Subject: Camera robot for our photo-booth hire

We hire out photo booths for weddings, company parties and trade fairs. Guests now ask for moving shots, so we need a six-axis camera robot on a wheeled pedestal that sweeps a camera round them. We'd take 300 a year. It should be a middle-priced machine, tidy enough to stand among the guests.

The lens must get 1.5 m above the floor, and the tool face 800 mm out from the shoulder. Our camera weighs 1.2 kg and is 136 mm wide, with a 1/4-20 UNC socket; it needs 8 V, 2 A and a shutter signal. Besides camera and holder, the arm must carry 5 kg of lights or props. Other heads come on ISO 9409-1-50-4-M6 plates. We sweep at 1.5 m/s with the camera alone and at 0.8 m/s with the extra load. Shots must repeat within 0.1 mm.

One person rolls it through a 900 mm doorway, and two lift it into a van, so it may weigh 47.5 kg with the camera. Halls forbid drilling: it has to stand free on uneven floors. It runs from a 230 V socket by an IEC C13 lead, at about 260 W on average. Expect dust and spilled drinks.

Guests stand within reach, so ISO 10218-1 applies. Nothing on the arm should snag clothes. It mustn't drop when the mains fail, and staff must be able to free a trapped person without drive power. Our depots want to exchange a faulty joint with hand tools.

You build machines with your own machining and sheet-metal shop. Dear tools for large pieces won't pay back at this volume, and a few fitters do all the assembly.

---

**What the shoulder has to hold**

The worst static case is the arm stretched level. With estimated link masses, arm, holder and camera ask (8.6 × 0.21 + 3.4 × 0.69 + 1.5 × 0.82 + 1.5 × 0.92 + 3.4 × 1.05) × 9.81, about 100 N m. With the wrist bent by 45 degrees the tool face gets 0.96 m out, so the extra 5 kg, centred there, adds 5 × 9.81 × 0.96 = 47 N m, and the shoulder sees about 147 N m. This number sizes the large joints, and also the stand, which can't be bolted down.

**Reach and lens height**

Links of 425 and 395 mm and a wrist offset of 102 mm give 922 mm from the shoulder. The mounting face is 790 mm up and the shoulder axis 152 mm above it. The camera hangs below the tool's axis, its lens 180 mm down, so with the arm upright the lens is at 942 + 922 − 180 = 1,684 mm. A 600 mm pedestal would be lighter and steadier, but would leave the lens at 1,494 mm, just too low.

**Two joint sizes, three of each**

One size for all six axes would save drawings. But a large joint weighs about 3.2 kg more than a wrist joint, and three of them at the wrist add 3 × 3.2 × 0.86 × 9.81 = 81 N m. The shoulder would then need 228 N m, above the reducer's 204 peak. A middle size for the elbow would mean a third set of castings, shafts and boards. So base, shoulder and elbow share the large joint.

Shots must repeat within 0.1 mm. A planetary reducer with 3 arcminutes of backlash moves 0.8 mm at 922 mm, so I use strain-wave units, with crossed roller bearings that carry the links directly. The circular spline is the output, which makes 101 to 1. At 70% efficiency the large motor gives 0.122 × 16 × 101 × 0.7 = 138 N m all day and 207 at 24 A; I rate the joint at 135 and 204. Its 3,030 rpm gives 180 degrees a second. Wrist joints are rated at 14 and 28 N m. A 19-bit encoder on each output resolves 2π × 922 / 524,288 = 0.011 mm at full reach.

The spring-applied brake holds 2.2 × 101 = 222 N m, 1.5 times the worst static load.

**Leads through the middle**

Leads outside the arm would snag clothes, so every joint is hollow. In the large one the rotor shaft has a 21 mm bore. A thin steel tube with a 17 mm bore turns with the output inside it, and shields a bus cable and two power cores from the rotor. Rubber grips at both ends confine the twist to the length between them. The ranges are ±175 degrees, ±160 at the elbow.

**Couplings without a screw ring**

Only 5 to 7 mm lie between a coupling's face and the shoulder behind it, too little to put in axial screws. Two half rings with 30 degree flanks therefore draw the lips together, no wider than the housings. A pilot centres the coupling, and two dowels take the torque: 204 / 0.079 = 2.6 kN on each at peak, when both bear. The closer-fitting one bears first: alone it takes 5.2 kN, or 323 MPa on 4 × 4 mm of hole, more than cast A356 stands. How much the clamps' friction relieves it must be worked out; if too little, the dowels must grow.

A spilled drink would creep in between bare faces, so an O-ring is sunk in each coupling's face, outside the dowels, and the faces still meet metal to metal. The large joints take 1.5 mm cord. In the wrist its groove would leave the lip 0.8 mm thick, so there it's 1 mm cord, which leaves 1.6.

**Housings, links and small pieces**

The housings are T-shaped, with walls of 4 and 3.5 mm. At 900 a year of each size they are A356 sand castings, bored and turned: milling them from solid wastes most of the block, and a die wouldn't pay back. The flat caps are small enough to justify moulds, in PC-ABS. Flanges, carriers and bearing plates are turned from 6061-T6, so that seats which must agree are cut in one chucking. Rotor shafts are 42CrMo4, ground on their seats.

The upper arm is a drawn 6061 tube of 88.9 × 3 mm with bonded, pinned ends. At the reducer's 204 N m peak its bored ends see 204,000 / 15,300 = 13 MPa, about 40 beside a pin's hole, against a fatigue strength of 97. The forearm is a 75 × 2.5 mm tube on a cast elbow.

**A stand that isn't bolted down**

The pads form a square whose sides lie 0.33 m from the middle. At an estimated 54 kg the stand resists tipping with 54 × 9.81 × 0.33 = 175 N m, against 100 at rest; with the extra load it is 191 against 147. Stopping hard at full reach would exceed that. Ballast of 20 kg would add 65 N m, but built in it breaks the weight limit further. I let the controller cap the tool at 2 m/s with the camera alone, 1 m/s with more, and 150 N m at the floor.

Four 10 mm aluminium outriggers carry levelling castors. Each pad travels 9 mm: 5 to the floor and 4 to level and lift the wheel. If two pads carry everything, an outrigger sees 289 N × 197 mm / 1,167 mm³ = 49 MPa at its outer pair of screws, against a yield of 276.

Inside, four 25 × 1.5 mm steel legs join chassis, waist plate and top plate. The 1.5 mm aluminium cabinet is screwed to the waist plate and takes the base joint's twist as a closed box. In steel its walls and door would weigh about 5 kg more. The sheet pieces are laser cut and bent, which needs no special tools.

The fan's grille would lie open to a splash, so a half-round hood is welded to the service panel over it. Its mouth of π × 42.5 × 21.5 = 2,870 mm² is larger than the grille's slots, 2,760.

**Stopping, and freeing a person**

A 1 kW, 48 V supply feeds the arm; a battery bridges a mains failure. On a stop, the drives ramp down within 1 s, then a safety relay drops the contactor and the brakes close on a standing arm. For a trapped person, a switch on the service panel puts battery power on the arm. A button under each joint's cap then opens that one brake while it's held.

**The camera's end**

The tool flange follows ISO 9409-1-50-4-M6. A small board in its hollow makes 8 V and the shutter signal, which leave by an M8 socket. A cast elbow, a stem and a bent cradle, 158 mm wide inside, carry the camera.

**Assembly and service**

The frame is welded first, then takes outriggers, castors and the electrics on their rack. Plinth and cabinet are lowered over it. Joints are built on the bench and clamped on from the foot outward, with the leads threaded as each goes on; caps, camera mount and service panel come last. To exchange a joint, a depot removes its cap, unplugs the leads, pushes the crimped contacts out of their plugs, frees the rubber grips and opens two clamps.

**Check against the brief**

- Lens height: met, 1,684 mm. Reach: met, 920 mm.
- 5 kg extra: missed as a lasting load. The shoulder carries 147 N m against 135 rated, and wrist 1 an estimated 17 against 14. Both stay under their peaks, so such poses are for passing through; a thermistor guards each large motor. The wrist reducers bear only 14 on average, so the wrists need the next size, with motors and housings to suit. The controller lets a loaded arm rest only where the shoulder carries up to 135 N m; 0.8 m with the whole arm raised takes 147 × 0.8 / 0.96 = 123, and whether larger wrists and the camera's cover still fit under the limit must be checked. Lights and props have no fixing beside the camera yet; the mount adapter needs one.
- Camera screw and ISO face: met, with 4.5 mm of thread engaged and four M6 on a 50 mm circle. The 8 V, 2 A supply: to be tested.
- Speed: the caps allow 2 and 1 m/s, but at full reach arm and extra load use about 149 of the 150 N m, so a loaded sweep can hardly start or stop there. Missed at full reach with the extra load, and near guests, where scanners must slow the arm; otherwise to be tested. At 0.8 m the shoulder's 123 N m, about 125 with the links' sideways offset, leave 25 of the 150, less what larger wrists take.
- Repeating within 0.1 mm: to be tested.
- Doorway: met, 748 mm over the outriggers and 790 with castors turned straight out. Rolling by one person: to be tested.
- Weight: missed, an estimated 54 kg against 47.5. The steel frame, about 11.6 kg, must become aluminium, 7.6 kg lighter before stiffening. That leaves 1.1 kg for stiffening, larger wrists, scanners and covers. Two scanners, to see all round, use that up, so other parts must lose weight too. Lifting by two: missed until then, and the snap-in handles must be tested with half the weight on each.
- Standing free: met at rest, on floors that are out by less than 4 mm; rougher ones need packing under the pads. Missed under a push: with the loaded arm stretched out, and the links' sideways offset counted, (191 − 149) / 0.94 = 45 N at the robot's shoulder height lifts two pads. A drive that fails in mid-move may also lift them. Loose ballast, carried apart, must lock onto the outriggers before the arm can start; a push, a failed drive and the lighter frame decide how much. Where a site does allow it, an M6 anchor fits each outrigger's slots.
- C14 inlet: met. 260 W: to be tested.
- Dust and drinks: to be tested. Outputs, caps and link couplings are sealed, and the fan's grille has a hood. It's open below, so a splash from low down can still reach the slots, which need a baffle below them, as the fan sits right behind. The plinth's mains inlet, sockets and filter slots lie bare to spills, and need covers.
- ISO 10218-1: missed until scanners are chosen and placed, and then to be tested. There are no torque sensors; contact is sensed from motor current and the two encoders. A 1 s ramp from the 2 m/s cap takes 1 m, so safety scanners must slow the arm near guests. Can they stand back for fast sweeps?
- Nothing to snag: met on joints and links, missed at the camera, whose short lead and plug lie outside; a smooth cover must enclose them.
- Mains failure: to be tested. Release: missed, as its pulses and its button have still to be worked out. The link must be held by hand while its brake is open, so it must open only in short pulses, and the button must work through the closed cap.
- Joint exchange with hand tools: to be tested. The clamps need only a hex key, but crimped contacts must come out of their plugs, and the joint's zero must be set again.
- 300 a year without dear tools for large pieces: met. Assembly by a few fitters: not shown; the hours for 1,800 joints a year must be worked out. Price: not costed.

There are no hard stops. The controller alone keeps the ranges, and so protects the leads. While a brake is released by hand it can't, and a joint turned too far tears them: each joint needs a stop.

Open points, none yet in the model that follows:

- Holding up release: ballast, scanners, brake release, camera cover, joint stops, splash covers, coupling dowels, a fixing for lights.
- Also before release: frame, weight savings in other parts, larger wrists.

design.py (build123d, millimetres) builds the pieces and their assembly, and ends with product, the parts list, where each made piece names the folder of its shop programs. Its other words: bodies: what moves as one, the first standing still; joins: how the copies of a body hold; joints: a tree, each at 0 in the pose drawn; couples: gears, screws, belts and cables; cables: drawn only; order: each copy with the way it comes from, and how far; show: about six seconds of the product at work; yearly: how many are made in a year; spec: the ratings, loads, sizes and flows of such a product; drives: what moves each axis; tools: tool points with their payload. Part 1 of 4:

FILE: design.py
"""Six-axis camera robot on a wheeled pedestal. Millimetres and degrees."""

import functools
import math

from build123d import *


# ---------------------------------------------------------------- axes and pose
MOUNT_Z = 790  # floor to the arm's mounting face
SHOULDER_H = 152  # mounting face to the shoulder axis
UPPER_ARM, FOREARM = 425, 395
FLANGE_REACH = 100  # wrist 2 axis to the tool face
UPPER_LEAN, FORE_LEAN = 29.5, -14.5  # from upright, toward +x
TURN, ELBOW_TURN = 175, 160  # each way from an axis's middle
RATIO, SPEED = 100, 180  # of the reducers, whose circular spline makes one turn to RATIO + 1 of the rotor; degrees a second
PAYLOAD_KG = 5
TOOL_SPEED, LOADED_SPEED, TIPPING_LIMIT = 2, 1, 150  # what the controller allows on this stand: m/s with the camera alone, m/s with more, N m at the floor

# ---------------------------------------------------------------- shop standards
PITCH = {2: 0.4, 2.5: 0.45, 3: 0.5, 4: 0.7, 5: 0.8, 6: 1, 8: 1.25, 10: 1.5}
CORE = {2: 1.6, 2.5: 2.05, 3: 2.5, 4: 3.3, 5: 4.2, 6: 5, 8: 6.8, 10: 8.5}  # tap drills
CLEAR = {2: 2.4, 2.5: 2.9, 3: 3.4, 4: 4.5, 5: 5.5, 6: 6.6, 8: 9}
HEAD = {2: 3.8, 2.5: 4.5, 3: 5.5, 4: 7, 5: 8.5, 6: 10, 8: 13}  # ISO 4762
COUNTERBORE = {2: 4.2, 2.5: 5, 3: 6, 4: 7.5, 5: 9.5, 6: 11}
KEY = {2: 1.5, 2.5: 2, 3: 2.5, 4: 3, 5: 4, 6: 5, 8: 6}
SINK = 2.24  # head of an ISO 10642 screw, in diameters
EDGE, LEAD = 0.3, 0.5  # broken edges and lead-in chamfers
SLIP, BOND = 0.04, 0.1  # play of a pilot and of a bonded seat, off the shaft
REAM, REAM_END = 0.2, 0.6  # what a reamer takes, and how far it stops short
TIGHT, NIP = 0.02, 0.01  # of a pressed dowel or ring, and of a pilot that may have no play
DOWEL_PLAY = (0.03, 0.1)  # over a pair of dowels: the first hole clocks the piece, the second takes up the error of their pitch
CAST_R = 2  # inside corners of the castings
V_ANGLE = 30  # flanks of the link couplings
BOARD_T = 1.6
POST_ANGLE, BRAKE_ANGLE, SHIELD_ANGLE, LEAD_ANGLE = 70, 30, 5, 218  # round a joint's axis, from its port
READER_ARC, READER_SCREW_ARC = 35, 22
CABLE_PLATE_T = 1.2
BUS_D, CAMERA_LEAD, RIBBON_T = 2.8, 3, 0.8
CABLE_BEND, LEVEL_PLUG_Z, UPRIGHT_PLUG_Z = 3.2, BOARD_T + 2.3, BOARD_T + 7.3  # a lead's bend, in diameters; where it enters a plug


class Large:
    """Base, shoulder and elbow. z runs along the axis toward the output, from the port's axis; the port points to +x."""
    name = "Large"
    D, PORT_D, WALL, BLEND = 116, 114, 4, 5
    FRONT, END = 63.5, -82  # housing's mouth, cap's face
    OUT, PORT = 70, 68  # coupling faces of the output and of the port
    CAP_T, CAP_R, CAP_FLOOR = 4, 3.5, 3
    # coupling
    LIP_D, NECK_D, LIP_T, NECK_L, PILOT_D, PILOT_L = 93, 87, 2, 6, 72, 4.5
    DOWEL, DOWEL_L, DOWEL_OUT, DOWEL_R = 4, 10, 4, 39.5
    LINK_SEAL = (86, 1.5)
    CLAMP_M, CLAMP_R, CLAMP_SEAT, CLAMP_L, CLAMP_NOTCH = 4, 50.5, 10, 20, 8
    # inside of the housing
    SKIRT_D, SEAT, RING, PORT_WALL, THROAT = 110.5, 22, 13, 5, 68
    # reducer: a size 25 hat unit with its crossed roller bearing
    GEAR_D, GEAR_BACK, GEAR_FLANGE, GEAR_FACE, REGISTER = 110, 27, 49, 61, (88, 3)
    GEAR_PCD, GEAR_N, GEAR_M, GEAR_L = 102, 12, 4, 35
    OUT_D, OUT_PCD, OUT_N, OUT_M, OUT_L, OUT_GRIP = 85, 77, 16, 4, 12, 4.8
    CAM_D, CAM, CAM_T, CAM_HUB, CAM_BORE, CAM_PCD, CAM_M, CAM_L = 61.3, 50.5, 9, 6, 26, 33, 3, 12
    RATED, PEAK = 135, 204
    # output flange
    RECESS, HUB_D, OUT_SEAL, NOSE_SEAL = 4, 30, (100, SKIRT_D, 4), (25, 32, 4)
    # motor
    STATOR_D, STATOR_BORE, STACK, STACK_L, WINDING, RIM, ROTOR_BORE = 85, 63, 15, 23, 5.5, 2.2, 51
    CARRIER_D, PLATE_SEAL, FRONT_BEARING_Z, FLOOR, CARRIER_END = 91, (91, 1.5), 20, -15, -25.5
    FRONT_BEARING, LIP_SEAL, REAR_BEARING, WASHER = (40, 52, 7), (40, 47, 4), (30, 42, 7), (41.6, 35, 0.5, 2)
    SHAFT_BORE, SHAFT_WAIST, UNDER_THREAD, COLLAR_D, TAIL_D, TAIL_FLATS, RING_BORE = 21, 27, 3.5, 54, 28, 26.5, 26
    LEAD_R, LEAD_HOLE, LEAD_D = 37, 6, 2.2
    # brake, encoders, cable tube and drive
    BRAKE_D, BRAKE_L, BRAKE_R, BRAKE_M, BRAKE_SCREW, BRAKE_GRIP = 66, 16, 29.5, 3, 16, 11
    SHIELD_BORE, SHIELD_SCREW, WINDOW_W, SIGNAL_ANGLE = 87, 30, 16, 145
    CODE_D, READER_R, READER_ANGLES = 44, 28, (190, 100)  # of the motor's head and of the output's
    TUBE_D, TUBE_BORE, TUBE_SEAT, TUBE_BEARING = 20, 17, 19.5, (20, 27, 4)
    POST_R, POST_M, POST_AF, POST_STUD = 38.5, 3, 5.5, 6
    BOARD_D, BOARD_BORE, NOTCH_R, NOTCH_W, POWER_D = 98, 22, 44, 24, 5
    # on the board, all toward the cap: rim notches by radius, angle and width; level plugs by the x, y and heading at which the lead enters;
    # upright plugs by their x, y and turn, and the x, y at which their lead comes up through a notch
    LEAD_NOTCHES, MOTOR_PITCH = [(41, 140, 12), (41, 215, 8)], 3.5
    PLUGS = {"motor": (-29, 30, 0), "tube power": (-4, -10.5, 250), "wrist feed": (-10.5, -4, 200), "tube bus": (-10.5, 6, 150), "port power": (41, -7, 215), "port bus": (39, 6, 180)}
    PEGGED = ("wrist feed",)  # Micro-Fit sockets, which snap into the board by a peg
    UPRIGHT = {"motor encoder": (-40.5, -13, 108, -38.5, -24), "output encoder": (-28.5, -20.5, 126, -37.5, -26.5), "brake": (-27, -33.5, 141, -35.5, -28),
               "thermistor": (-40.5, 16.5, 68, -37, 25.5)}


class Wrist:
    """The three wrist joints, laid out like the large ones."""
    name = "Wrist"
    D, PORT_D, WALL, BLEND = 77, 75, 3.5, 2.4
    FRONT, END = 50.5, -64
    OUT, PORT = 56, 46
    CAP_T, CAP_R, CAP_FLOOR = 3, 2.6, 1.8
    # coupling
    LIP_D, NECK_D, LIP_T, NECK_L, PILOT_D, PILOT_L = 60, 55, 1.5, 5, 43, 3.5
    DOWEL, DOWEL_L, DOWEL_OUT, DOWEL_R = 3, 8, 3, 24.5
    LINK_SEAL = (54, 1)
    CLAMP_M, CLAMP_R, CLAMP_SEAT, CLAMP_L, CLAMP_NOTCH = 3, 33.5, 7, 12, 6
    # inside of the housing
    SKIRT_D, SEAT, RING, PORT_WALL, THROAT = 70.5, 21, 13, 3.5, 40
    # reducer: a size 14 hat unit with its crossed roller bearing
    GEAR_D, GEAR_BACK, GEAR_FLANGE, GEAR_FACE, REGISTER = 70, 25, 41.5, 48.5, (48, 2.4)
    GEAR_PCD, GEAR_N, GEAR_M, GEAR_L = 64, 8, 3, 30
    OUT_D, OUT_PCD, OUT_N, OUT_M, OUT_L, OUT_GRIP = 50, 44, 8, 3, 10, 4.3
    CAM_D, CAM, CAM_T, CAM_HUB, CAM_BORE, CAM_PCD, CAM_M, CAM_L = 34, 41.5, 6, 4, 15.5, 19.5, 2, 8
    RATED, PEAK = 14, 28
    # output flange
    RECESS, HUB_D, OUT_SEAL, NOSE_SEAL = 3, 22, (65, SKIRT_D, 3), (15, 21, 3)
    # motor
    STATOR_D, STATOR_BORE, STACK, STACK_L, WINDING, RIM, ROTOR_BORE = 50, 35, 8.5, 8, 4, 1.6, 26
    CARRIER_D, PLATE_SEAL, FRONT_BEARING_Z, FLOOR, CARRIER_END = 57, (53, 1.5), 13.5, -5, -12.5
    FRONT_BEARING, LIP_SEAL, REAR_BEARING, WASHER = (25, 37, 7), (25, 32, 4), (17, 26, 5), (25.6, 21.4, 0.3, 1.4)
    SHAFT_BORE, SHAFT_WAIST, UNDER_THREAD, COLLAR_D, TAIL_D, TAIL_FLATS, RING_BORE = 13, 17, 2.5, 28, 16, 15.2, 15
    LEAD_R, LEAD_HOLE, LEAD_D = 23.7, 4, 1.4
    # brake, encoders, cable tube and drive
    BRAKE_D, BRAKE_L, BRAKE_R, BRAKE_M, BRAKE_SCREW, BRAKE_GRIP = 42, 13, 18, 2.5, 16, 10
    SHIELD_BORE, SHIELD_SCREW, WINDOW_W, SIGNAL_ANGLE = 54, 25, 12, 270
    CODE_D, READER_R, READER_ANGLES = 21, 16, (222, 318)
    TUBE_D, TUBE_BORE, TUBE_SEAT, TUBE_BEARING = 12, 10, 11.7, (12, 18, 4)
    POST_R, POST_M, POST_AF, POST_STUD = 24.5, 2.5, 5, 5
    BOARD_D, BOARD_BORE, NOTCH_R, NOTCH_W, POWER_D = 67, 13, 28.5, 16, 3.5
    LEAD_NOTCHES, MOTOR_PITCH = [(27.5, 150, 10), (28, 90, 4)], 3
    PLUGS = {"motor": (-23, 15.5, 0), "tube power": (-2.7, -7.5, 250), "tube bus": (-10, -3.6, 200), "port power": (26, -5.5, 200), "port bus": (22, 3.5, 180)}
    PEGGED = ("motor", "tube power", "port power")
    UPRIGHT = {"motor encoder": (-8.5, 26, 180, -0.8, 31), "output encoder": (8.5, 26, 180, 0.8, 31), "brake": (24.3, 13.3, 90, 31.5, 6.8)}


CAP_LAND, CAP_WALL, CAP_CORD = 3, 1.6, 1.5  # the cap's O-ring and its land
TAB_L, TAB_W, TAB_T, TAB_CATCH, TAB_BARB = 12, 12, 1, 9.3, 0.35  # four snap tabs, from the cap's ledge
PRY_ANGLE, PRY = 45, (3, 8, 0.8)  # notch for levering a cap off, turned toward the port
PRELOAD = 0.3  # what a wave washer is drawn into its bearing
GRIP_LIP, GRIP_OVER, GRIP_NECK, GRIP_FLAT, GRIP_WEB, GRIP_SUNK = 1.5, 0.4, 1, 0.5, 0.2, 4.5  # harness grips: a lip's length; over and under the cable tube's bore; flats; between the leads; below the hub's end
CLAMP_GAP, CLAMP_SIDE = 0.5, 0.25  # at each end of a clamp half, and beside it
SLOTS, POLES, AIR_GAP, MAGNET_OVER = 18, 20, 0.6, 2  # of the motors
STUD_ROOM = 0.8
HUB_L, HUB_LIP, HUB_ROOM, HUB_SCREW_Z, HUB_SCREW_L, HUB_SCREWS = 7, 1.5, 0.5, 2.5, 4, (22.5, 112.5)  # the output flange's hub, and the set screws that hold the cable tube
PLATE_PILOT, SEAL_GAP, PLATE_SQUEEZE = 1.8, 1, 0.2  # the bearing plate's two pilots; between its bearing and its seal; the share by which the O-rings on it and in the couplings are squeezed
FLEX_T, MESH, MAGNET_LAND = 0.6, 0.2, 4  # a flexspline's wall and the room on each side of it; the two lands under a long magnet ring
BRAKE_PILOT, SHIELD_PILOT, SHIELD_PLAY, SHIELD_FLOOR, SHIELD_LIP, SHIELD_STEP, WINDOW_DEPTH = 1.5, 3, 0.1, 3, 0.5, 1, 9  # encoder carrier
CODE_T, CODE_ROOM, READ_GAP = 3, 1, 0.3  # code rings
READER_T, READER_M, READER_GRIP, READER_SCREW = 4.5, 2, 2.3, 5  # read heads
PEG_D, PEG_AT = 3, 12.3  # of a Micro-Fit socket, from where its lead enters
PLATE_POST_L, POST_L = 8, 7  # from the encoder carrier to the cable plate, and from there to the drive board
BOARD_LIFT = PLATE_POST_L + CABLE_PLATE_T + POST_L
HEAT_BLOCK, HEAT_BLOCK_AT = (16, 15, 15), (5, 31.5)  # under a large board's bridges
GAP_PAD_T = BOARD_LIFT - HEAT_BLOCK[2]

# ---------------------------------------------------------------- foot and links
FOOT_D, FOOT_T, FOOT_CONE, FOOT_PCD, FOOT_BORE = 149, 18, 60, 132, 104
FOOT_H = SHOULDER_H - Large.OUT
POCKET_W, POCKET_R = 78, 6.5
FOOT_DOWEL, FOOT_DOWEL_R, FOOT_DOWEL_DEPTH = 6, 64, 9
UPPER_D, UPPER_WALL, UPPER_SEAT = 88.9, 3, 83.5  # 3 inch pipe
COLLAR_L, COLLAR_TIP, UPPER_SPIGOT = 24, 92, 30  # the bright cone at each end of the upper arm
UPPER_L = UPPER_ARM - 2 * (Large.PORT + COLLAR_L)
LINK_PIN, LINK_PIN_L, LINK_PIN_SUNK = 4, 6, 0.2  # a cross pin clocks and secures each bonded end of a link
FORE_D, FORE_WALL, FORE_SEAT, FORE_SPIGOT, FORE_END = 75, 2.5, 70.5, 25, 11
FORE_START, FORE_BORE, ELBOW_START = 85, 62, 12
FORE_L = FOREARM - FORE_START - Wrist.PORT - FORE_END
# sections of the forearm's elbow: inner x, z; outer x, z; half width; wall
ELBOW_ROWS = [(58, ELBOW_START, -58, ELBOW_START, 58, 4.5), (58.3, 15.5, -57, 27, 57.5, 4.5), (59.7, 20, -48.5, 53, 55, 4.5), (62.3, 24, -30, 78, 50.5, 4.5),
              (66, 27, 0, 96.5, 45, 5), (72, 29.3, 33, 104, 40.5, 5.5), (78.5, 30.3, 61, 105.4, 38, 6), (FORE_START, 30.5, FORE_START, 105.5, FORE_D / 2, 6.5)]

# ---------------------------------------------------------------- tool flange and camera mount
TOOL_D, TOOL_L, TOOL_STEP, TOOL_WALL = 70, FLANGE_REACH - Wrist.OUT, 3, 15
ISO_D, ISO_PCD, ISO_M, ISO_RECESS, ISO_DEPTH, ISO_PIN = 63, 50, 6, 31.5, 6, 6  # ISO 9409-1-50-4-M6
ISO_THREAD, ISO_PIN_DEPTH = 10, 7
PIN_SLOT_L, PIN_SLOT_W, PIN_SLOT_DEPTH = 8, ISO_PIN + DOWEL_PLAY[0], 5.5  # in the adapter, along the radius
TOOL_BOARD_D, TOOL_BOARD_BORE, TOOL_POST_R, TOOL_POST_L = 41, 8, 16.5, 6
SOCKET_M, SOCKET_PITCH, SOCKET_THREAD, SOCKET_H = 11, 1, 7, 5  # M8 tool socket to IEC 61076-2-104
SOCKET_ANGLE, SOCKET_Z, WELL_D, WELL_DEPTH = -55, 17, 20, 6  # it is sunk in the flange's side, with room for a box spanner
PLUG_IN, PLUG_H, PLUG_L = 6, 12, 22  # its right-angle plug
ADAPTER_L, ADAPTER_SPIGOT, ADAPTER_SEAT, ADAPTER_BORE, ADAPTER_HOLLOW, ADAPTER_GRIP = 31.5, 66, 14, 24, 36, 17
KNEE_D, KNEE_AXIS, KNEE_DROP, KNEE_INNER, KNEE_OUTER, KNEE_WALL, KNEE_FLOOR = 75, 47.5, 61, 8, 20, 4, 12
KNEE_THROAT = 23  # the cast bore behind its socket; the wall beside it is thick enough to feed the inner corner
KNEE_SCREWS, KNEE_SINK, KNEE_THREAD = (180, 270), SINK * 4 + 0.2, 9  # round the adapter
STEM_D, STEM_L, STEM_BORE, STEM_PCD, STEM_M = 40, 33, 17, 29, 5
BUSH_D, BUSH_HEAD, BUSH_T, BUSH_AT = 20, 24, 2, -42  # grips the camera's lead in a hole that passes its plug
CRADLE_W, CRADLE_SPAN, CRADLE_H, CRADLE_T, CRADLE_FLAT = 77, 170, 130, 6, 46
CHEEK_THREAD = 7
CRADLE_BEND = 9  # the least that this plate bears
TRAY_W, TRAY_T, TRAY_TONGUE, TRAY_PITCH = 72, 6, 34, 18
CAMERA_W, CAMERA_H, CAMERA_BACK, CAMERA_FRONT, LENS_D, LENS_H, LENS_TIP = 136, 80, 30, 26, 64, 42, 126
TRIPOD_D, TRIPOD_PITCH, TRIPOD_L, TRIPOD_SHIFT = 6.35, 1.27, 9, 20  # 1/4-20 UNC; its slot reaches a socket this far off the middle
STRIP, STRIP_AT = (18, 110, 1.5), 17  # rubber under the camera, against twisting
CLIP_GROOVE, CLIP_D, CLIP_T = 5, 11, 0.7  # DIN 6799, keeps the camera's screw in the plate

# ---------------------------------------------------------------- pedestal
DECK_Z, OUTRIGGER_T = 80, 10
OUTRIGGER_IN, OUTRIGGER_OUT, OUTRIGGER_W, OUTRIGGER_R = 145, 495, 86, 15  # along the diagonal
OUTRIGGER_BOLTS = [(u, v) for u in (165, 280) for v in (-25, 25)]
OUTRIGGER_SLOTS, SLOT_W = [(300, 440, 0), (300, 428, 29), (300, 428, -29)], 7.5
EAR_R, CASTOR_AT = 24, 472
BAR_AT, BAR_L, BAR_W, BAR_T, BAR_R, BAR_SCREW = 326, 530, 50, 8, 15, 245
CASTOR_H, CASTOR_D, CASTOR_TRAIL, WHEEL_D, WHEEL_W = DECK_Z - OUTRIGGER_T, 44, 36, 50, 22
CASTOR_HEADINGS = (280, 0, 75, 232)
PAD_D, PAD_T, PAD_UP, PAD_X, PAD_TRAVEL, THUMB_Z, THUMB_T = 34, 5, 5, -5, 9, 47, 7  # levelling pad, drawn raised, and its thumb wheel
SKIN_T, SEAM = 1.5, 0.2
PLINTH_W, PLINTH_TOP_W, PLINTH_KNEE, PLINTH_Z, PLINTH_R, SLOPE_R, PLINTH_TOP_T = 500, 434, 134, 206, 62, 68, 2
VENT_W, VENT_H, VENT_Z, VENT_R, FILTER_T, FILTER_LAP = 160, 24, 101, 4, 5, 4
INLET_Y, INLET_Z, INLET_CUT = 110, 114, (47.5, 27.5)
SOCKETS_Y, SOCKETS_Z, PANEL_HOLE = {"Network socket": 50, "Pendant socket": -50}, 108, 22.3
BASE_RING_T, BASE_RING_R, OPENING = 8, 6, 300
CABINET_W, CABINET_TOP_W, CABINET_Z, CABINET_R = 344, 235, PLINTH_Z + BASE_RING_T, 25
SKIN_GAP = 1.5  # under the plinth, which hangs from the waist plate: it takes up the welded frame's scatter
HANDLE_Z, HANDLE_W, HANDLE_H, HANDLE_CUT, HANDLE_DEPTH = 629, 111, 56, (100, 44), 24
HANDLE_LEDGE, HANDLE_SCOOP = 14, 8
BUTTON_Z = 396
RELEASE_X = 50  # the brake release switch, beside the start button
# frame
CHASSIS_W, CHASSIS_T, WINDOW_IN, WINDOW_OUT, CHASSIS_ARM = 494, 4, 124, 228, 62
COVER_LAP, COVER_EAR, COVER_SCREWS = 4, 15, [(116, 0), (236, -110), (236, 110)]
TOP_W, TOP_T, TOP_BORE = 176, 12, 70
LEG, LEG_WALL, LEG_FOOT, LEG_HEAD, WELD_BEAD = 25, 1.5, 205, 93, 3.5
WAIST_W, WAIST_OPENING, WAIST_T, WAIST_BAR, WAIST_SCREWS = 338, 278, 2.5, 28, [(159, -50), (159, 50)]
WAIST_Z = PLINTH_Z - PLINTH_TOP_T - WAIST_T
FLOOR_Z, FRAME_Z = DECK_Z + CHASSIS_T, MOUNT_Z - SKIN_T - TOP_T
LEG_LEAN = math.degrees(math.atan2(LEG_FOOT - LEG_HEAD, FRAME_Z - FLOOR_Z))
# service panel and electrics
HATCH_Z, HATCH_W, HATCH_TOP_W, HATCH_H, HATCH_LAP, HATCH_ROWS = 468, 250, 180, 470, 15, (-210, -70, 70, 210)
STOP_Y, DISH_W, DISH_CUT, DISH_DEPTH, DISH_PITCH = 145, 96, 74, 28, 85  # the stop button's head stands 4.5 proud of the panel
ANTENNA = (40, 14, 1)
FAN_Y, FAN_W, FAN_T, FAN_PITCH = -155, 80, 25, 71.5
HOOD_D, HOOD_L = 85, 23  # over the fan's grille, between its screws
RACK_X, RACK_T, RACK_W, RACK_NECK, RACK_SHOULDER, RACK_FLANGE = -20, 2.5, 200, 80, 660, 24
RACK_SHIM = 1  # washers between rack and top plate, picked to suit the welded frame
RACK_FOOT, RACK_TOP = WAIST_Z + WAIST_T, FRAME_Z - RACK_SHIM
RACK_FOOT_SCREWS, RACK_TOP_SCREWS, RACK_SCREW_X = (-70, 70), (-22, 22), RACK_X - 17
EARTH_SCREWS = [(75, y) for y in (66, 22, 44, 0)]  # in the chassis, for the leads from inlet, plinth, cabinet and service panel
PLINTH_STUD, CABINET_STUD, PANEL_STUD, STUD_L, LUG_T, TOOTH_T = (141, 30), (112, -140), (-60, -80), 8, 1.6, 0.5
# electric units: width, height, depth, and the screws across each end's ear
UNITS = {"Power supply": (115, 240, 41, (-25, 25)), "Controller": (116, 120, 56, (-45, 45)), "Contactor": (45, 60, 58, (0,)), "Circuit breaker": (18, 60, 58, (0,)),
         "Backup battery": (40, 115, 60, (0,)), "Brake chopper": (26, 70, 50, (0,)), "Braking resistor": (40, 115, 20, (0,))}
# y, z of their middles on the rack, each screw in a straight line through the hatch and between the legs
ON_RACK = {"Power supply": (-40, 392), "Controller": (0, 606), "Contactor": (44, 302), "Circuit breaker": (80, 302), "Backup battery": (71, 435), "Brake chopper": (34, 425)}
RESISTOR_X = -60  # the braking resistor lies alone on the steel chassis, behind the rack
UNIT_EAR, UNIT_EAR_T, UNIT_SCREW = 16, 2, 11

UP = (Align.CENTER, Align.CENTER, Align.MIN)
DOWN = (Align.CENTER, Align.CENTER, Align.MAX)


# ================================================================ helpers
def polar(r, angle, z=0):
    return Vector(r * math.cos(math.radians(angle)), r * math.sin(math.radians(angle)), z)


def circle_of(r, count, start=0):
    return [polar(r, start + 360 * k / count) for k in range(count)]


def corners(points):
    """A lathe outline as (radius, z), from rows of diameter, z and, where given, a chamfer."""
    flat, out = [Vector(p[0] / 2, p[1]) for p in points], []
    for k, (p, here) in enumerate(zip(points, flat)):
        ways = [(flat[(k + step) % len(flat)] - here).normalized() for step in (-1, 1)]
        out += [here + way * p[2] for way in ways] if len(p) > 2 else [here]
    return [(p.X, p.Y) for p in out]


def half_section(points):
    with BuildSketch(Plane.XZ) as section:
        Polygon(*corners(points), align=None)
    return section.sketch


def turned(points):
    with BuildPart() as part:
        revolve(half_section(points), Axis.Z)
    return part.part


def ring(bore, outer, low, high, edge=EDGE):
    return turned([(bore, high, edge), (outer, high, edge), (outer, low, edge), (bore, low, edge)])


def drilled(d, depth):
    """A hole down from the current locations."""
    Cylinder(d / 2, depth, align=DOWN, mode=Mode.SUBTRACT)


def tapped(m, depth):
    """A blind thread down from the current locations, with the tap drill three pitches deeper."""
    drilled(m, depth)
    drilled(CORE[m], depth + 3 * PITCH[m])


def reamed(d, depth, tight=0):
    """A blind dowel hole down from the current locations; its drill goes a little deeper."""
    drilled(d - tight, depth)
    drilled(d - REAM, depth + REAM_END)


def dowel_holes(places, d, depth):
    """The holes that slip over a pair of dowels, one reamed and one drilled, each with a lead-in."""
    with Locations(places[0]):
        reamed(d, depth, -DOWEL_PLAY[0])
    with Locations(places[1]):
        drilled(d + DOWEL_PLAY[1], depth)
    with Locations(places):
        Cone(d / 2, d / 2 + EDGE, EDGE, align=DOWN, mode=Mode.SUBTRACT)


def radial(r, angle, z):
    """A place on a round face, z outward."""
    return Location(Plane(polar(r, angle, z), x_dir=(0, 0, 1), z_dir=polar(1, angle)))


def from_below(z, spots):
    return [Location((p.X, p.Y, z), (180, 0, 0)) for p in spots]


def from_above(z, spots):
    return [Location((p.X, p.Y, z)) for p in spots]


def elbow_loft(rows, hollow=False):
    """A bend through elliptic sections that stand square to the XZ plane; hollow gives the room inside."""
    sections = []
    for x0, z0, x1, z1, half, wall in rows:
        inner, outer, wall = Vector(x0, 0, z0), Vector(x1, 0, z1), wall * hollow
        middle, long = (inner + outer) / 2, (inner - outer).length / 2
        u, v = (inner - outer).normalized() * (long - wall * min(long / half, 1.2)), Vector(0, half - wall, 0)
        quarters = zip((u, v, -u, -v), (v, -u, -v, u))
        sections.append(Wire([Edge.make_bezier(middle + a, middle + a + b, middle + b, weights=[1, math.sqrt(0.5), 1]) for a, b in quarters]))
    return Solid.make_loft(sections)


# ================================================================ couplings between the links
def v_flange(j, z=0, way=-1):
    """Outline of a coupling's lip and neck, from its face at z back along way."""
    root = j.LIP_T + (j.LIP_D - j.NECK_D) / 2 * math.tan(math.radians(V_ANGLE))
    return [(j.LIP_D, z, EDGE), (j.LIP_D, z + way * j.LIP_T), (j.NECK_D, z + way * root), (j.NECK_D, z + way * j.NECK_L)]


def link_seal_depth(j):
    return j.LINK_SEAL[1] * (1 - PLATE_SQUEEZE)


def pilot(j, z=0):
    """With the O-ring's groove in the face beside it."""
    (bore, cord), floor = j.LINK_SEAL, z - link_seal_depth(j)
    wide = bore + 2.8 * cord
    return [(j.PILOT_D - SLIP, z + j.PILOT_L, LEAD), (j.PILOT_D - SLIP, z), (bore, z), (bore, floor), (wide, floor), (wide, z)]


def dowel_spots(j):
    return circle_of(j.DOWEL_R, 2, 90)


def dowel_depth(j, pressed):
    """A dowel stands out less than the pilot, which centres the coupling first."""
    return j.DOWEL_L - j.DOWEL_OUT if pressed else j.DOWEL_OUT + 2


def clamp_outline(j):
    slope, side, bore, groove = math.tan(math.radians(V_ANGLE)), j.NECK_L - CLAMP_SIDE, j.NECK_D + 1, j.LIP_D + 0.8
    mouth, floor = (j.LIP_T + (j.LIP_D - d) / 2 * slope for d in (bore, groove))
    return [(bore, side, EDGE), (j.D, side, EDGE), (j.D, -side, EDGE), (bore, -side, EDGE), (bore, -mouth), (groove, -floor), (groove, floor), (bore, mouth)]


def clamp_screw(j):
    """Where a clamp half's own screw bears; it points across the split into the other half."""
    return Location((j.CLAMP_SEAT, j.CLAMP_R, 0), (0, 90, 0))


def clamp_thread(j):
    return j.CLAMP_L - j.CLAMP_SEAT + 1


def clamp_half(j):
    """Half of a flush V-clamp: a notched end for its screw's head and a tapped end"""
    with BuildPart() as half:
        revolve(half_section(clamp_outline(j)), Axis.Z)
        split(bisect_by=Plane.YZ.offset(CLAMP_GAP))
        with Locations(clamp_screw(j)):
            drilled(CLEAR[j.CLAMP_M], j.CLAMP_SEAT)
        with BuildSketch(clamp_screw(j)):
            SlotCenterPoint((0, j.CLAMP_SEAT), (0, 0), j.CLAMP_NOTCH)
        extrude(amount=j.D / 2, mode=Mode.SUBTRACT)
        with Locations(Location((CLAMP_GAP, -j.CLAMP_R, 0), (0, -90, 0))):
            tapped(j.CLAMP_M, clamp_thread(j))
    return half.part


# ================================================================ joint module
def port_frame(j):
    """The port's coupling face, z pointing into the housing."""
    return Location((j.PORT, 0, 0), (0, -90, 0))


def back(j):
    return j.END + j.CAP_T


def cap_bore(j):
    return j.D - 2 * j.WALL + 0.5


def barrel_bores(j):
    """Outlines that are bored in a housing: the mouth with the reducer's seat, and the cap's seat with its O-ring step and snap groove."""
    z, d, step = back(j), cap_bore(j), cap_bore(j) + 2.2
    mouth = [(j.SKIRT_D + 2 * LEAD, j.FRONT), (j.SKIRT_D, j.FRONT - 1), (j.SKIRT_D, j.SEAT), (j.CARRIER_D + 2 * LEAD, j.SEAT), (j.CARRIER_D, j.SEAT - LEAD), (j.CARRIER_D, j.RING - 1)]
    seat = [(step + 2 * EDGE, z), (step, z + EDGE), (step, z + 2), (d + 2 * EDGE, z + 2), (d, z + 2 + EDGE), (d, z + TAB_CATCH), (d + 1, z + TAB_CATCH), (d + 1, z + TAB_L + 0.5), (d, z + TAB_L + 0.5), (d, z + TAB_L + 3)]
    return mouth, seat


def port_outline(j):
    """The port's flange and bore about its own axis; z is the distance from the barrel's axis."""
    shoulder = j.PORT - j.NECK_L
    return [(j.PILOT_D, j.PORT, LEAD), *v_flange(j, j.PORT), (j.PILOT_D, shoulder)]


@functools.cache
def housing_skin(j):
    """The T: barrel and port, blended, and long enough to be trimmed."""
    with BuildPart() as skin:
        with Locations((0, 0, j.END - 20)):
            Cylinder(j.D / 2, j.OUT - j.END + 40, rotation=(0, 0, 180), align=UP)
        with BuildSketch(Plane.YZ):
            Circle(j.PORT_D / 2)
        extrude(amount=j.PORT + 20)
        fillet([e for e in skin.edges() if e.geom_type not in (GeomType.LINE, GeomType.CIRCLE)], j.BLEND)
    return skin.part


def port_pocket(j, d, floor):
    with BuildPart() as pocket:
        with BuildSketch(Plane.YZ.offset(floor)):
            Circle(d / 2)
        extrude(amount=j.PORT - floor)
        fillet(pocket.faces().sort_by(Axis.X)[0].edges(), CAST_R)
    return pocket.part


@functools.cache
def housing_room(j):
    """The cored room behind the reducer's ring. It opens into the port's throat, where the barrel's wall is notched for the next joint's hub"""
    pockets = [port_pocket(j, j.THROAT, j.D / 2 + 1), port_pocket(j, j.HUB_D + 3, j.PORT - j.PILOT_L - HUB_L - 1)]
    with BuildPart() as branch:
        with BuildSketch(Plane.YZ) as section:
            Circle(j.PORT_D / 2 - j.WALL)
            split(bisect_by=Plane.XZ.offset(-j.RING))
            fillet(section.vertices().group_by(Axis.Y)[-1], 2 * CAST_R)
        extrude(amount=j.PORT - j.NECK_L - j.PORT_WALL)
        fillet(branch.faces().sort_by(Axis.X)[-1].edges(), CAST_R)
        with BuildSketch(Plane.YZ):
            Circle(j.THROAT / 2)
            split(bisect_by=Plane.XZ.offset(-j.RING))
        extrude(amount=j.PORT)
        for pocket in pockets:
            add(pocket)
    with BuildPart() as room:
        with Locations((0, 0, j.RING)):
            Cylinder(j.D / 2 - j.WALL, j.RING - j.END + 20, rotation=(0, 0, 180), align=DOWN)
        fillet(room.faces().sort_by(Axis.Z)[-1].edges(), CAST_R)
        add(branch.part)
    return room.part


def housing(j):
    mouth, seat = barrel_bores(j)
    shoulder = j.PORT - j.NECK_L
    with BuildPart() as case:
        add(housing_skin(j))
        split(bisect_by=Plane.XY.offset(back(j)))
        split(bisect_by=Plane.XY.offset(j.FRONT), keep=Keep.BOTTOM)
        split(bisect_by=Plane.YZ.offset(shoulder), keep=Keep.BOTTOM)
        add(housing_room(j), mode=Mode.SUBTRACT)
        add(turned(port_outline(j)), rotation=(0, 90, 0))
        for bore in (mouth, seat):
            revolve(half_section([(0, bore[0][1]), *bore, (0, bore[-1][1])]), Axis.Z, mode=Mode.SUBTRACT)
        with Locations(from_above(j.SEAT, gear_spots(j))):
            drilled(j.GEAR_M, j.SEAT - j.RING + 2)
        dowel_holes([port_frame(j) * spot for spot in from_below(0, dowel_spots(j))], j.DOWEL, dowel_depth(j, False))
    return case.part


def pry_notch(j):
    with BuildPart() as notch:
        with Locations(Location(polar(j.D / 2, PRY_ANGLE, j.CAP_T), (0, 0, PRY_ANGLE))):
            Box(*PRY, align=DOWN)
    return notch.part


def cap(j):
    """A flat moulded lid. Its land carries an O-ring; four tabs snap into the housing's groove, and their 45 degree backs let go when the lid is levered."""
    land, z, notch = cap_bore(j) - 0.2, j.CAP_T, pry_notch(j)
    tab, barb, bore, catch = land - 0.1, cap_bore(j) + 2 * TAB_BARB, land - 2 * CAP_WALL, z + TAB_CATCH - 0.1
    peak = catch + (barb - tab) / 2
    with BuildPart() as tabs:
        revolve(half_section([(tab, z + CAP_LAND), (tab, catch), (barb, peak), (barb, peak + 0.3), (tab - 0.2, z + TAB_L), (tab - 2 * TAB_T + 0.1, z + TAB_L), (tab - 2 * TAB_T - 0.1, z + CAP_LAND)]), Axis.Z)
        with BuildSketch(Plane.XY.offset(z + CAP_LAND)):
            with PolarLocations(tab / 2, 4):
                Rectangle(TAB_W, TAB_W)
        extrude(amount=TAB_L, taper=1, mode=Mode.INTERSECT)
    with BuildPart() as lid:
        revolve(half_section([(0, 0), (j.D - 0.1, 0), (j.D, z), (land + 0.06, z), (land - 0.02, z + CAP_LAND), (bore + 0.1, z + CAP_LAND), (bore, j.CAP_FLOOR), (0, j.CAP_FLOOR)]), Axis.Z)
        outside, floor = lid.faces().filter_by(Axis.Z).sort_by(Axis.Z)[:2]
        fillet(floor.edges(), CAP_WALL / 2)
        fillet(outside.edges(), j.CAP_R)
        add(tabs.part)
        add(notch, mode=Mode.SUBTRACT)
    return lid.part


def gear_spots(j):
    return circle_of(j.GEAR_PCD / 2, j.GEAR_N, 180 / j.GEAR_N)


def output_spots(j):
    return circle_of(j.OUT_PCD / 2, j.OUT_N, 180 / j.OUT_N)


def cam_spots(j):
    return circle_of(j.CAM_PCD / 2, 4, 45)


def post_spots(j):
    return circle_of(j.POST_R, 3, POST_ANGLE)


def brake_spots(j):
    return circle_of(j.BRAKE_R, 3, BRAKE_ANGLE)


def shield_spots(j):
    return circle_of(j.POST_R, 3, SHIELD_ANGLE)


def board_spots(j):
    """The posts as the board sees them: it lies face down."""
    return circle_of(j.POST_R, 3, -POST_ANGLE)


def reader_spots(j, angle=0):
    return [polar(j.READER_R, angle + side * READER_SCREW_ARC) for side in (-1, 1)]


def seal_z(j):
    """The output's seal is pressed in just past the lead-in of the housing's mouth."""
    return j.FRONT - 1 - j.OUT_SEAL[2]


def hub_top(j):
    return j.OUT + j.PILOT_L + HUB_L


def tube_top(j):
    return hub_top(j) - HUB_LIP


def hub_screws(j, r):
    return [radial(r, angle, j.OUT + j.PILOT_L + HUB_SCREW_Z) for angle in HUB_SCREWS]


def nose_top(j):
    return j.GEAR_FACE + j.NOSE_SEAL[2]


def output_flange_outline(j):
    disc, low, high, (nose, seal, _) = j.OUT_SEAL[0], j.GEAR_FACE - j.RECESS, j.FRONT - 0.5, j.NOSE_SEAL
    return [(j.TUBE_BORE, hub_top(j), EDGE), (j.HUB_D, hub_top(j), LEAD), (j.HUB_D, j.OUT + j.PILOT_L), *pilot(j, j.OUT), *v_flange(j, j.OUT)[:-1], (j.NECK_D, high), (disc, high, EDGE),
            (disc, low + 1), (disc - 2 * LEAD, low), (j.OUT_D + SLIP, low, EDGE), (j.OUT_D + SLIP, j.GEAR_FACE), (seal, j.GEAR_FACE, EDGE), (seal, nose_top(j)), (nose + 2, nose_top(j)),
            (nose + 2, nose_top(j) + 1), (j.TUBE_D, nose_top(j) + 1, LEAD), (j.TUBE_D, tube_top(j)), (j.TUBE_BORE, tube_top(j))]


def output_flange(j):
    """Screwed to the reducer's circular spline; carries the coupling, the seal on the rotor's nose and the cable tube, and its hard-anodised rim runs in the output's seal"""
    with BuildPart() as flange:
        revolve(half_section(output_flange_outline(j)), Axis.Z)
        with Locations(from_above(j.GEAR_FACE + j.OUT_GRIP, output_spots(j))):
            drilled(CLEAR[j.OUT_M], j.OUT_GRIP)
            Cylinder(COUNTERBORE[j.OUT_M] / 2, j.OUT_L, align=UP, mode=Mode.SUBTRACT)
        with Locations(from_above(j.OUT, dowel_spots(j))):
            reamed(j.DOWEL, dowel_depth(j, True), TIGHT)
        with Locations(hub_screws(j, j.HUB_D / 2)):
            drilled(3, (j.HUB_D - j.TUBE_D) / 2 + 1)
    return flange.part


def brake_back(j):
    return j.CARRIER_END - j.BRAKE_L


def shield_floor(j):
    """The inside of the encoder carrier's floor."""
    return brake_back(j) - CODE_T - 2 * CODE_ROOM


def shield_back(j):
    return shield_floor(j) - SHIELD_FLOOR


def tube_bearing_z(j):
    return shield_floor(j) - j.TUBE_BEARING[2]


def code_ring_top(j, k):
    """Seat of the motor's encoder ring (0) and of the output's (1); the cable tube's bearing lies between them."""
    return (brake_back(j), tube_bearing_z(j))[k] - CODE_ROOM


def tube_foot(j):
    return code_ring_top(j, 1) - CODE_T - 0.5


def cable_tube_outline(j, d):
    seat, top, low, shoulder = j.TUBE_SEAT - SLIP, tube_top(j) - HUB_ROOM, tube_foot(j), code_ring_top(j, 1)
    return [(j.TUBE_BORE, top, 0.2), (d, top, 0.4), (d, shoulder), (seat, shoulder), (seat, low, 0.2), (j.TUBE_BORE, low, 0.2)]


def cable_tube(j):
    """Turns with the output, shields the harness from the rotor and carries the output encoder's ring beside a bearing. With its set screws loose it draws out to the rear"""
    with BuildPart() as tube:
        revolve(half_section(cable_tube_outline(j, j.TUBE_D - SLIP)), Axis.Z)
    return tube.part


def side_by_side(j, kind, core):
    """Across the harness: the bus cable, and the two cores beside it."""
    half = j.POWER_D / 2 + GRIP_WEB
    return (BUS_D + GRIP_WEB + core * half) / 2 if kind == "power" else -half


GRIP_L = 2 * GRIP_LIP + CABLE_PLATE_T


def grip_neck(j):
    """The hole of a cable plate; its flats keep the grip from turning."""
    with BuildSketch() as neck:
        Circle((j.TUBE_BORE - GRIP_NECK) / 2)
        Rectangle(j.TUBE_BORE - GRIP_NECK - 2 * GRIP_FLAT, j.TUBE_BORE, mode=Mode.INTERSECT)
    return neck.sketch


def harness_grip(j, cores):
    """A split rubber plug, laid round the bus cable and the cores of the joint size cores. One is snapped into the cable plate and one pressed into the cable tube's far end:
    each squeezes the leads, which twist only between the two"""
    lip, neck = j.TUBE_BORE + GRIP_OVER, grip_neck(j)
    with BuildPart() as grip:
        for end, way in ((0, 1), (GRIP_L, -1)):
            revolve(half_section([(0, end), (lip, end, 0.8), (lip, end + way * GRIP_LIP), (0, end + way * GRIP_LIP)]), Axis.Z)
        extrude(neck, amount=GRIP_L)
        for d, kind, core in ((BUS_D, "bus", 0), (cores.POWER_D / 2, "power", 1), (cores.POWER_D / 2, "power", -1)):
            with Locations((0, side_by_side(j, kind, core), GRIP_L)):
                drilled(d, GRIP_L)
    return grip.part


def grip_turn(j):
    """In the cable plate the bus cable lies toward its plug."""
    return j.PLUGS["tube bus"][2] + 90


def hub_grip_z(j):
    """From the output's coupling face."""
    return j.PILOT_L + HUB_L - GRIP_SUNK - GRIP_L


def rear_bearing_z(j):
    return j.FLOOR - j.REAR_BEARING[2]


def lip_seal_z(j):
    return j.FRONT_BEARING_Z + j.FRONT_BEARING[2] + SEAL_GAP


def carrier_top(j):
    """The flanges of motor carrier and bearing plate share the room between the housing's seat and the reducer."""
    return (j.SEAT + j.GEAR_BACK) / 2


def stator_seat(j):
    return j.STATOR_D + BOND / 2


def carrier_back(j):
    return j.CARRIER_END - BRAKE_PILOT


def shield_thread(j):
    return j.SHIELD_SCREW - (carrier_back(j) - shield_back(j)) + STUD_ROOM


def carrier_outline(j):
    body, top, shoulder, washer = j.CARRIER_D - SLIP, carrier_top(j), j.STACK - j.STACK_L, rear_bearing_z(j) - j.WASHER[3]
    room, seat, land = j.STATOR_D - 2 * j.RIM + 1.2, j.REAR_BEARING[1], carrier_back(j)
    return [(stator_seat(j), top, EDGE), (j.GEAR_D, top, EDGE), (j.GEAR_D, j.SEAT, LEAD), (body, j.SEAT), (body, land + SHIELD_PILOT, EDGE),
            (j.SHIELD_BORE - SHIELD_PLAY, land + SHIELD_PILOT), (j.SHIELD_BORE - SHIELD_PLAY, land, LEAD), (j.BRAKE_D + SLIP, land, EDGE), (j.BRAKE_D + SLIP, j.CARRIER_END),
            (j.WASHER[1] - 0.4, j.CARRIER_END, EDGE), (j.WASHER[1] - 0.4, washer), (seat, washer), (seat, j.FLOOR, LEAD), (room, j.FLOOR), (room, shoulder), (stator_seat(j), shoulder)]


def motor_carrier(j):
    """A pot for stator and rear bearing, clamped under bearing plate and reducer; its back centres the brake and the encoder carrier"""
    with BuildPart() as pot:
        revolve(half_section(carrier_outline(j)), Axis.Z)
        with Locations(from_above(carrier_top(j), gear_spots(j))):
            drilled(CLEAR[j.GEAR_M], carrier_top(j) - j.SEAT)
        with Locations(from_below(j.CARRIER_END, brake_spots(j))):
            drilled(j.BRAKE_M, j.FLOOR - j.CARRIER_END)
        with Locations(from_below(carrier_back(j), shield_spots(j))):
            tapped(j.POST_M, shield_thread(j))
        with Locations(from_below(carrier_back(j), [polar(j.LEAD_R, LEAD_ANGLE)])):
            drilled(j.LEAD_HOLE, j.FLOOR - carrier_back(j) + 1.8)
    return pot.part


def encoder_carrier_outline(j):
    rim, floor, rear, bearing = carrier_back(j) + SHIELD_PILOT, shield_floor(j), shield_back(j), tube_bearing_z(j)
    register, seat, boss = j.CODE_D + 2 * READ_GAP - SLIP, j.TUBE_BEARING[1] - TIGHT, bearing - SHIELD_LIP
    return [(j.SHIELD_BORE, rim, EDGE), (j.CARRIER_D, rim, EDGE), (j.CARRIER_D, rear, EDGE), (register, rear), (register, boss, EDGE), (j.TUBE_BEARING[1] - 2, boss), (j.TUBE_BEARING[1] - 2, bearing),
            (seat, bearing), (seat, floor, EDGE), (j.BRAKE_D + SLIP, floor), (j.BRAKE_D + SLIP, floor + SHIELD_STEP, 0.2), (j.SHIELD_BORE, floor + SHIELD_STEP)]


def window_r(j):
    """Centre of the round end of a window for leads."""
    return (j.BRAKE_D + j.WINDOW_W) / 2 + 0.8


def encoder_carrier(j):
    """A cup over the brake, piloted on the motor carrier. It holds the cable tube's bearing, sets each read head's gap by a turned register, carries the drive board and leads its heat away"""
    with BuildPart() as cup:
        revolve(half_section(encoder_carrier_outline(j)), Axis.Z)
        with BuildSketch(Plane.XY.offset(shield_back(j))):
            with Locations([Rot(0, 0, angle) for angle in (LEAD_ANGLE, j.SIGNAL_ANGLE)]):
                SlotCenterPoint((window_r(j) + j.WINDOW_W, 0), (window_r(j), 0), j.WINDOW_W)
        extrude(amount=WINDOW_DEPTH, mode=Mode.SUBTRACT)
        for d, spots in ((CLEAR[j.POST_M], shield_spots(j)), (j.POST_M, post_spots(j)), *[(READER_M, reader_spots(j, angle)) for angle in j.READER_ANGLES]):
            with Locations(from_below(shield_back(j), spots)):
                drilled(d, SHIELD_FLOOR + SHIELD_STEP)
    return cup.part


def plate_seal_depth(j):
    return j.PLATE_SEAL[1] * (1 - PLATE_SQUEEZE)

def bearing_plate_outline(j):
    (_, bearing, width), (shaft, seal, length), low, under = j.FRONT_BEARING, j.LIP_SEAL, j.FRONT_BEARING_Z, carrier_top(j)
    upper, lower, lip = j.REGISTER[0] + NIP, stator_seat(j) + NIP, lip_seal_z(j) + length
    top, bottom = j.GEAR_BACK + PLATE_PILOT, under - PLATE_PILOT
    boss = [(shaft + 3, lip + 1, 0.2), (seal + 4, lip + 1, EDGE), (seal + 4, top)] if lip + 1 > top else [(shaft + 3, top, 0.2)]
    return [*boss, (upper, top, EDGE), (upper, j.GEAR_BACK), (j.GEAR_D, j.GEAR_BACK, EDGE), (j.GEAR_D, under, EDGE), (lower, under), (lower, bottom, EDGE), (bearing + 6, bottom), (bearing + 6, low, EDGE),
            (bearing - NIP, low, LEAD), (bearing - NIP, low + width), (seal, low + width, EDGE), (seal, lip), (shaft + 3, lip)]


def bearing_plate(j):
    """Centres the rotor on the reducer without play: one pilot lies in the reducer's register and one in the motor carrier, and both are cut in one chucking with the front bearing's seat.
    It is warmed to take that bearing, with retaining compound for the wave generator's thrust; the grease seal stands clear in front of it"""
    with BuildPart() as plate:
        revolve(half_section(bearing_plate_outline(j)), Axis.Z)
        with Locations(from_above(j.GEAR_BACK, gear_spots(j))):
            drilled(CLEAR[j.GEAR_M], j.GEAR_BACK - carrier_top(j))
    return plate.part


def journals(j):
    """What is ground in one setting: the seats of the rotor's bearings, k5, the code ring's seat, the wave generator's pilot and the track of the nose's seal."""
    return j.FRONT_BEARING[0] + NIP, j.REAR_BEARING[0] + NIP, j.RING_BORE + TIGHT, j.CAM_BORE + NIP, j.NOSE_SEAL[0]


def cam_thread(j):
    return j.CAM_L - j.CAM_HUB + 1


def shaft_waist(j):
    """Its ends: before the grease seal's track, and under the wave generator's screws."""
    return lip_seal_z(j) + j.LIP_SEAL[2] + 2, j.CAM - cam_thread(j) - j.UNDER_THREAD


def shaft_outline(j):
    (front, rear, code, centring, nose), bearing, collar, (low, high) = journals(j), j.FRONT_BEARING_Z, j.STACK + MAGNET_OVER, shaft_waist(j)
    cam, seat, magnets, end = j.CAM + j.CAM_HUB - 0.5, j.ROTOR_BORE - SLIP, j.STACK - j.STACK_L - MAGNET_OVER, code_ring_top(j, 0) - CODE_T
    step = [(j.FRONT_BEARING[0] + 3, bearing), (j.FRONT_BEARING[0] + 3, bearing - 1.5)] if j.COLLAR_D > front + 3 else []
    lands = [(seat, collar - MAGNET_LAND), (j.SHAFT_WAIST, collar - MAGNET_LAND), (j.SHAFT_WAIST, magnets + MAGNET_LAND), (seat, magnets + MAGNET_LAND)] if j.STACK_L > 3 * MAGNET_LAND else []
    return [(j.SHAFT_BORE, nose_top(j), 0.2), (nose, nose_top(j), 0.4), (nose, cam + 0.5), (centring, cam), (centring, j.CAM), (front, j.CAM, LEAD),
            (front, high), (j.SHAFT_WAIST, high), (j.SHAFT_WAIST, low), (front, low, LEAD), (front, bearing), *step,
            (j.COLLAR_D, bearing - 1.5 * bool(step)), (j.COLLAR_D, collar), (seat, collar), *lands, (seat, magnets, LEAD), (j.REAR_BEARING[0] + 2.6, magnets), (j.REAR_BEARING[0] + 2.6, j.FLOOR), (rear, j.FLOOR),
            (rear, rear_bearing_z(j) - 1, EDGE), (j.TAIL_D - SLIP, rear_bearing_z(j) - 1), (j.TAIL_D - SLIP, code_ring_top(j, 0)), (code, code_ring_top(j, 0)),
            (code, end, EDGE), (j.SHAFT_BORE, end, 0.2)]


def rotor_shaft(j):
    """Hollow: it runs through the open hat of the flexspline, and its nose into a seal, so that the bore stays dry; wave generator in front, magnets in the middle, two flats for the brake and the encoder's seat behind"""
    with BuildPart() as shaft:
        revolve(half_section(shaft_outline(j)), Axis.Z)
        with Locations(from_above(j.CAM, cam_spots(j))):
            tapped(j.CAM_M, cam_thread(j))
        with Locations([(side * (j.TAIL_FLATS / 2 + 2), 0, j.CARRIER_END - 2) for side in (-1, 1)]):
            Box(4, j.TAIL_D, j.BRAKE_L, align=DOWN, mode=Mode.SUBTRACT)
    return shaft.part


def drive_board(j):
    """Three-phase servo drive, all its sockets toward the cap; the harness passes its middle, and the other leads come up through notches"""
    with BuildPart() as board:
        with BuildSketch():
            Circle(j.BOARD_D / 2)
            with Locations((j.NOTCH_R + j.NOTCH_W / 2, 0)):
                RectangleRounded(j.NOTCH_W, j.NOTCH_W, 2, mode=Mode.SUBTRACT)
            for r, angle, width in j.LEAD_NOTCHES:
                with Locations(Rot(0, 0, angle)):
                    SlotCenterPoint((j.BOARD_D / 2 + width, 0), (r + width / 2, 0), width, mode=Mode.SUBTRACT)
            Circle(j.BOARD_BORE / 2, mode=Mode.SUBTRACT)
            with Locations(board_spots(j)):
                Circle(j.POST_M / 2 + 0.1, mode=Mode.SUBTRACT)
            with Locations([Vector(x, y) + polar(PEG_AT, angle) for x, y, angle in map(j.PLUGS.get, j.PEGGED)]):
                Circle(PEG_D / 2, mode=Mode.SUBTRACT)
        extrude(amount=BOARD_T)
    return board.part


def cable_plate(j):
    """Three arms between the posts under the drive board, which hold the harness's grip over the cable tube. It lies as the board does"""
    arm, neck = j.POST_M * 3, grip_neck(j)
    with BuildPart() as plate:
        with BuildSketch() as outline:
            Circle(j.TUBE_BORE / 2 + 5)
            with PolarLocations(j.POST_R / 2, 3, -POST_ANGLE):
                SlotCenterToCenter(j.POST_R, arm)
            fillet([v for v in outline.vertices() if Vector(v).length < j.POST_R - 1], 2)
            with Locations(board_spots(j)):
                Circle(CLEAR[j.POST_M] / 2, mode=Mode.SUBTRACT)
            add(neck, rotation=grip_turn(j), mode=Mode.SUBTRACT)
        extrude(amount=CABLE_PLATE_T)
    return plate.part


def heat_slab(thickness):
    with BuildPart() as slab:
        Box(*HEAT_BLOCK[:2], thickness, align=UP)
    return slab.part


def make_heat_block():
    """Bonded to the encoder carrier with thermal epoxy; it takes the bridges' heat from the gap pad"""
    return heat_slab(HEAT_BLOCK[2])


# ---------------------------------------------------------------- bought parts of a joint
def flexspline_d(j):
    return j.CAM_D + 2 * (MESH + FLEX_T)


def reducer_case(j):
    """The crossed roller bearing's outer ring, and the flexspline, whose brim is clamped to it; the brim has a register and a groove for an O-ring."""
    (register, depth), (bore, cord), flex, race = j.REGISTER, j.PLATE_SEAL, flexspline_d(j), j.OUT_D + 0.6
    brim, top, groove, wide = j.GEAR_BACK + depth, j.CAM + j.CAM_T, j.GEAR_BACK + plate_seal_depth(j), bore + 2.8 * cord
    with BuildPart() as case:
        revolve(half_section([(register, j.GEAR_BACK, EDGE), (bore, j.GEAR_BACK), (bore, groove), (wide, groove), (wide, j.GEAR_BACK), (j.GEAR_D, j.GEAR_BACK, EDGE), (j.GEAR_D, j.GEAR_FLANGE, EDGE),
                              (race, j.GEAR_FLANGE, EDGE), (race, brim + FLEX_T), (flex, brim + FLEX_T), (flex, top), (flex - 2 * FLEX_T, top), (flex - 2 * FLEX_T, brim), (register, brim)]), Axis.Z)
        with Locations(from_above(j.GEAR_FLANGE, gear_spots(j))):
            drilled(CLEAR[j.GEAR_M], j.GEAR_FLANGE - j.GEAR_BACK)
    return case.part


def output_thread(j):
    return j.OUT_L - j.OUT_GRIP + 2


def reducer_output(j):
    """The circular spline and the inner ring of the crossed roller bearing."""
    with BuildPart() as output:
        add(ring(flexspline_d(j) + 2 * MESH, j.OUT_D, j.GEAR_BACK + j.REGISTER[1] + FLEX_T + 1, j.GEAR_FACE))
        with Locations(from_above(j.GEAR_FACE, output_spots(j))):
            drilled(j.OUT_M, output_thread(j))
    return output.part


def wave_generator(j):
    top, room = j.CAM + j.CAM_T, j.CAM_PCD + COUNTERBORE[j.CAM_M]
    with BuildPart() as cam:
        revolve(half_section([(j.CAM_BORE, j.CAM + j.CAM_HUB), (room, j.CAM + j.CAM_HUB), (room, top), (j.CAM_D, top, EDGE), (j.CAM_D, j.CAM, EDGE), (j.CAM_BORE, j.CAM, EDGE)]), Axis.Z)
        with Locations(from_above(top, cam_spots(j))):
            drilled(CLEAR[j.CAM_M] - 0.2, j.CAM_T)
    return cam.part


def stator_slots(j):
    inner, outer = j.STATOR_BORE / 2 + 2.6, j.STATOR_D / 2 - j.RIM - 1.4
    with BuildSketch(Plane.XY.offset(j.STACK)) as slots:
        with PolarLocations((inner + outer) / 2, SLOTS):
            Rectangle(outer - inner, j.STATOR_BORE / 12)
    return slots.sketch


def stator(j):
    with BuildPart() as stack:
        add(ring(j.STATOR_BORE, j.STATOR_D, j.STACK - j.STACK_L, j.STACK))
        extrude(stator_slots(j), amount=-j.STACK_L, mode=Mode.SUBTRACT)
    return stack.part


def windings(j):
    with BuildPart() as coils:
        for low in (j.STACK, j.STACK - j.STACK_L - j.WINDING):
            add(ring(j.STATOR_BORE + 2.6, j.STATOR_D - 2 * j.RIM, low, low + j.WINDING, 1.2))
        extrude(stator_slots(j), amount=-j.STACK_L)
    return coils.part


def magnet_ring(j):
    outer = j.STATOR_BORE - 2 * AIR_GAP
    with BuildPart() as rotor:
        add(ring(j.ROTOR_BORE, outer, j.STACK - j.STACK_L - MAGNET_OVER, j.STACK + MAGNET_OVER))
        with Locations((0, 0, j.STACK + MAGNET_OVER)):
            with PolarLocations(outer / 2, POLES):
                Box(3, 0.5, j.STACK_L + 2 * MAGNET_OVER, align=DOWN, mode=Mode.SUBTRACT)  # between the magnets
    return rotor.part


def bearing_ring(size, outer):
    """The row of balls goes with the inner ring, and runs in the outer ring's groove."""
    bore, outside, width = size
    land, ball = bore + 0.32 * (outside - bore), (outside - bore) / 4
    with BuildPart() as race:
        add(ring(land + 0.2, outside, 0, width) if outer else ring(bore, land, 0, width))
        with Locations((0, 0, width / 2)):
            Torus((bore + outside) / 4, ball / 2 + 0.04 * outer, mode=Mode.SUBTRACT if outer else Mode.ADD)
    return race.part


def lip_seal(size):
    shaft, outer, width = size
    return turned([(shaft, width), (shaft + 1.2, width), (shaft + 2.2, 1.2), (outer - 2, 1.2), (outer - 2, width), (outer, width, EDGE), (outer, 0, EDGE), (shaft + 1, 0), (shaft, width - 1)])


def wave_washer(j):
    outer, bore, thick, high = j.WASHER
    wave = (high + PRELOAD - thick) / 2
    rims = [Edge.make_spline([polar(d / 2, a, wave + wave * math.cos(math.radians(3 * a))) for a in range(0, 360, 10)], periodic=True) for d in (bore, outer)]
    with BuildPart() as washer:
        extrude(Face.make_surface_from_curves(*rims), amount=thick, dir=(0, 0, 1))
    return washer.part


def brake_body(j):
    """Coil, springs and armature in one case; the disc turns in its groove."""
    top, bore, disc = j.CARRIER_END, j.TAIL_D + 5, 2 * j.BRAKE_R - 5
    with BuildPart() as body:
        revolve(half_section([(bore, top), (j.BRAKE_D, top, EDGE), (j.BRAKE_D, brake_back(j), EDGE), (bore, brake_back(j)), (bore, top - 5.7), (disc, top - 5.7), (disc, top - 2.3), (bore, top - 2.3)]), Axis.Z)
        with Locations(from_below(top - j.BRAKE_GRIP, brake_spots(j))):
            drilled(CLEAR[j.BRAKE_M], j.BRAKE_GRIP)
            Cylinder(COUNTERBORE[j.BRAKE_M] / 2, j.BRAKE_L, align=UP, mode=Mode.SUBTRACT)
    return body.part
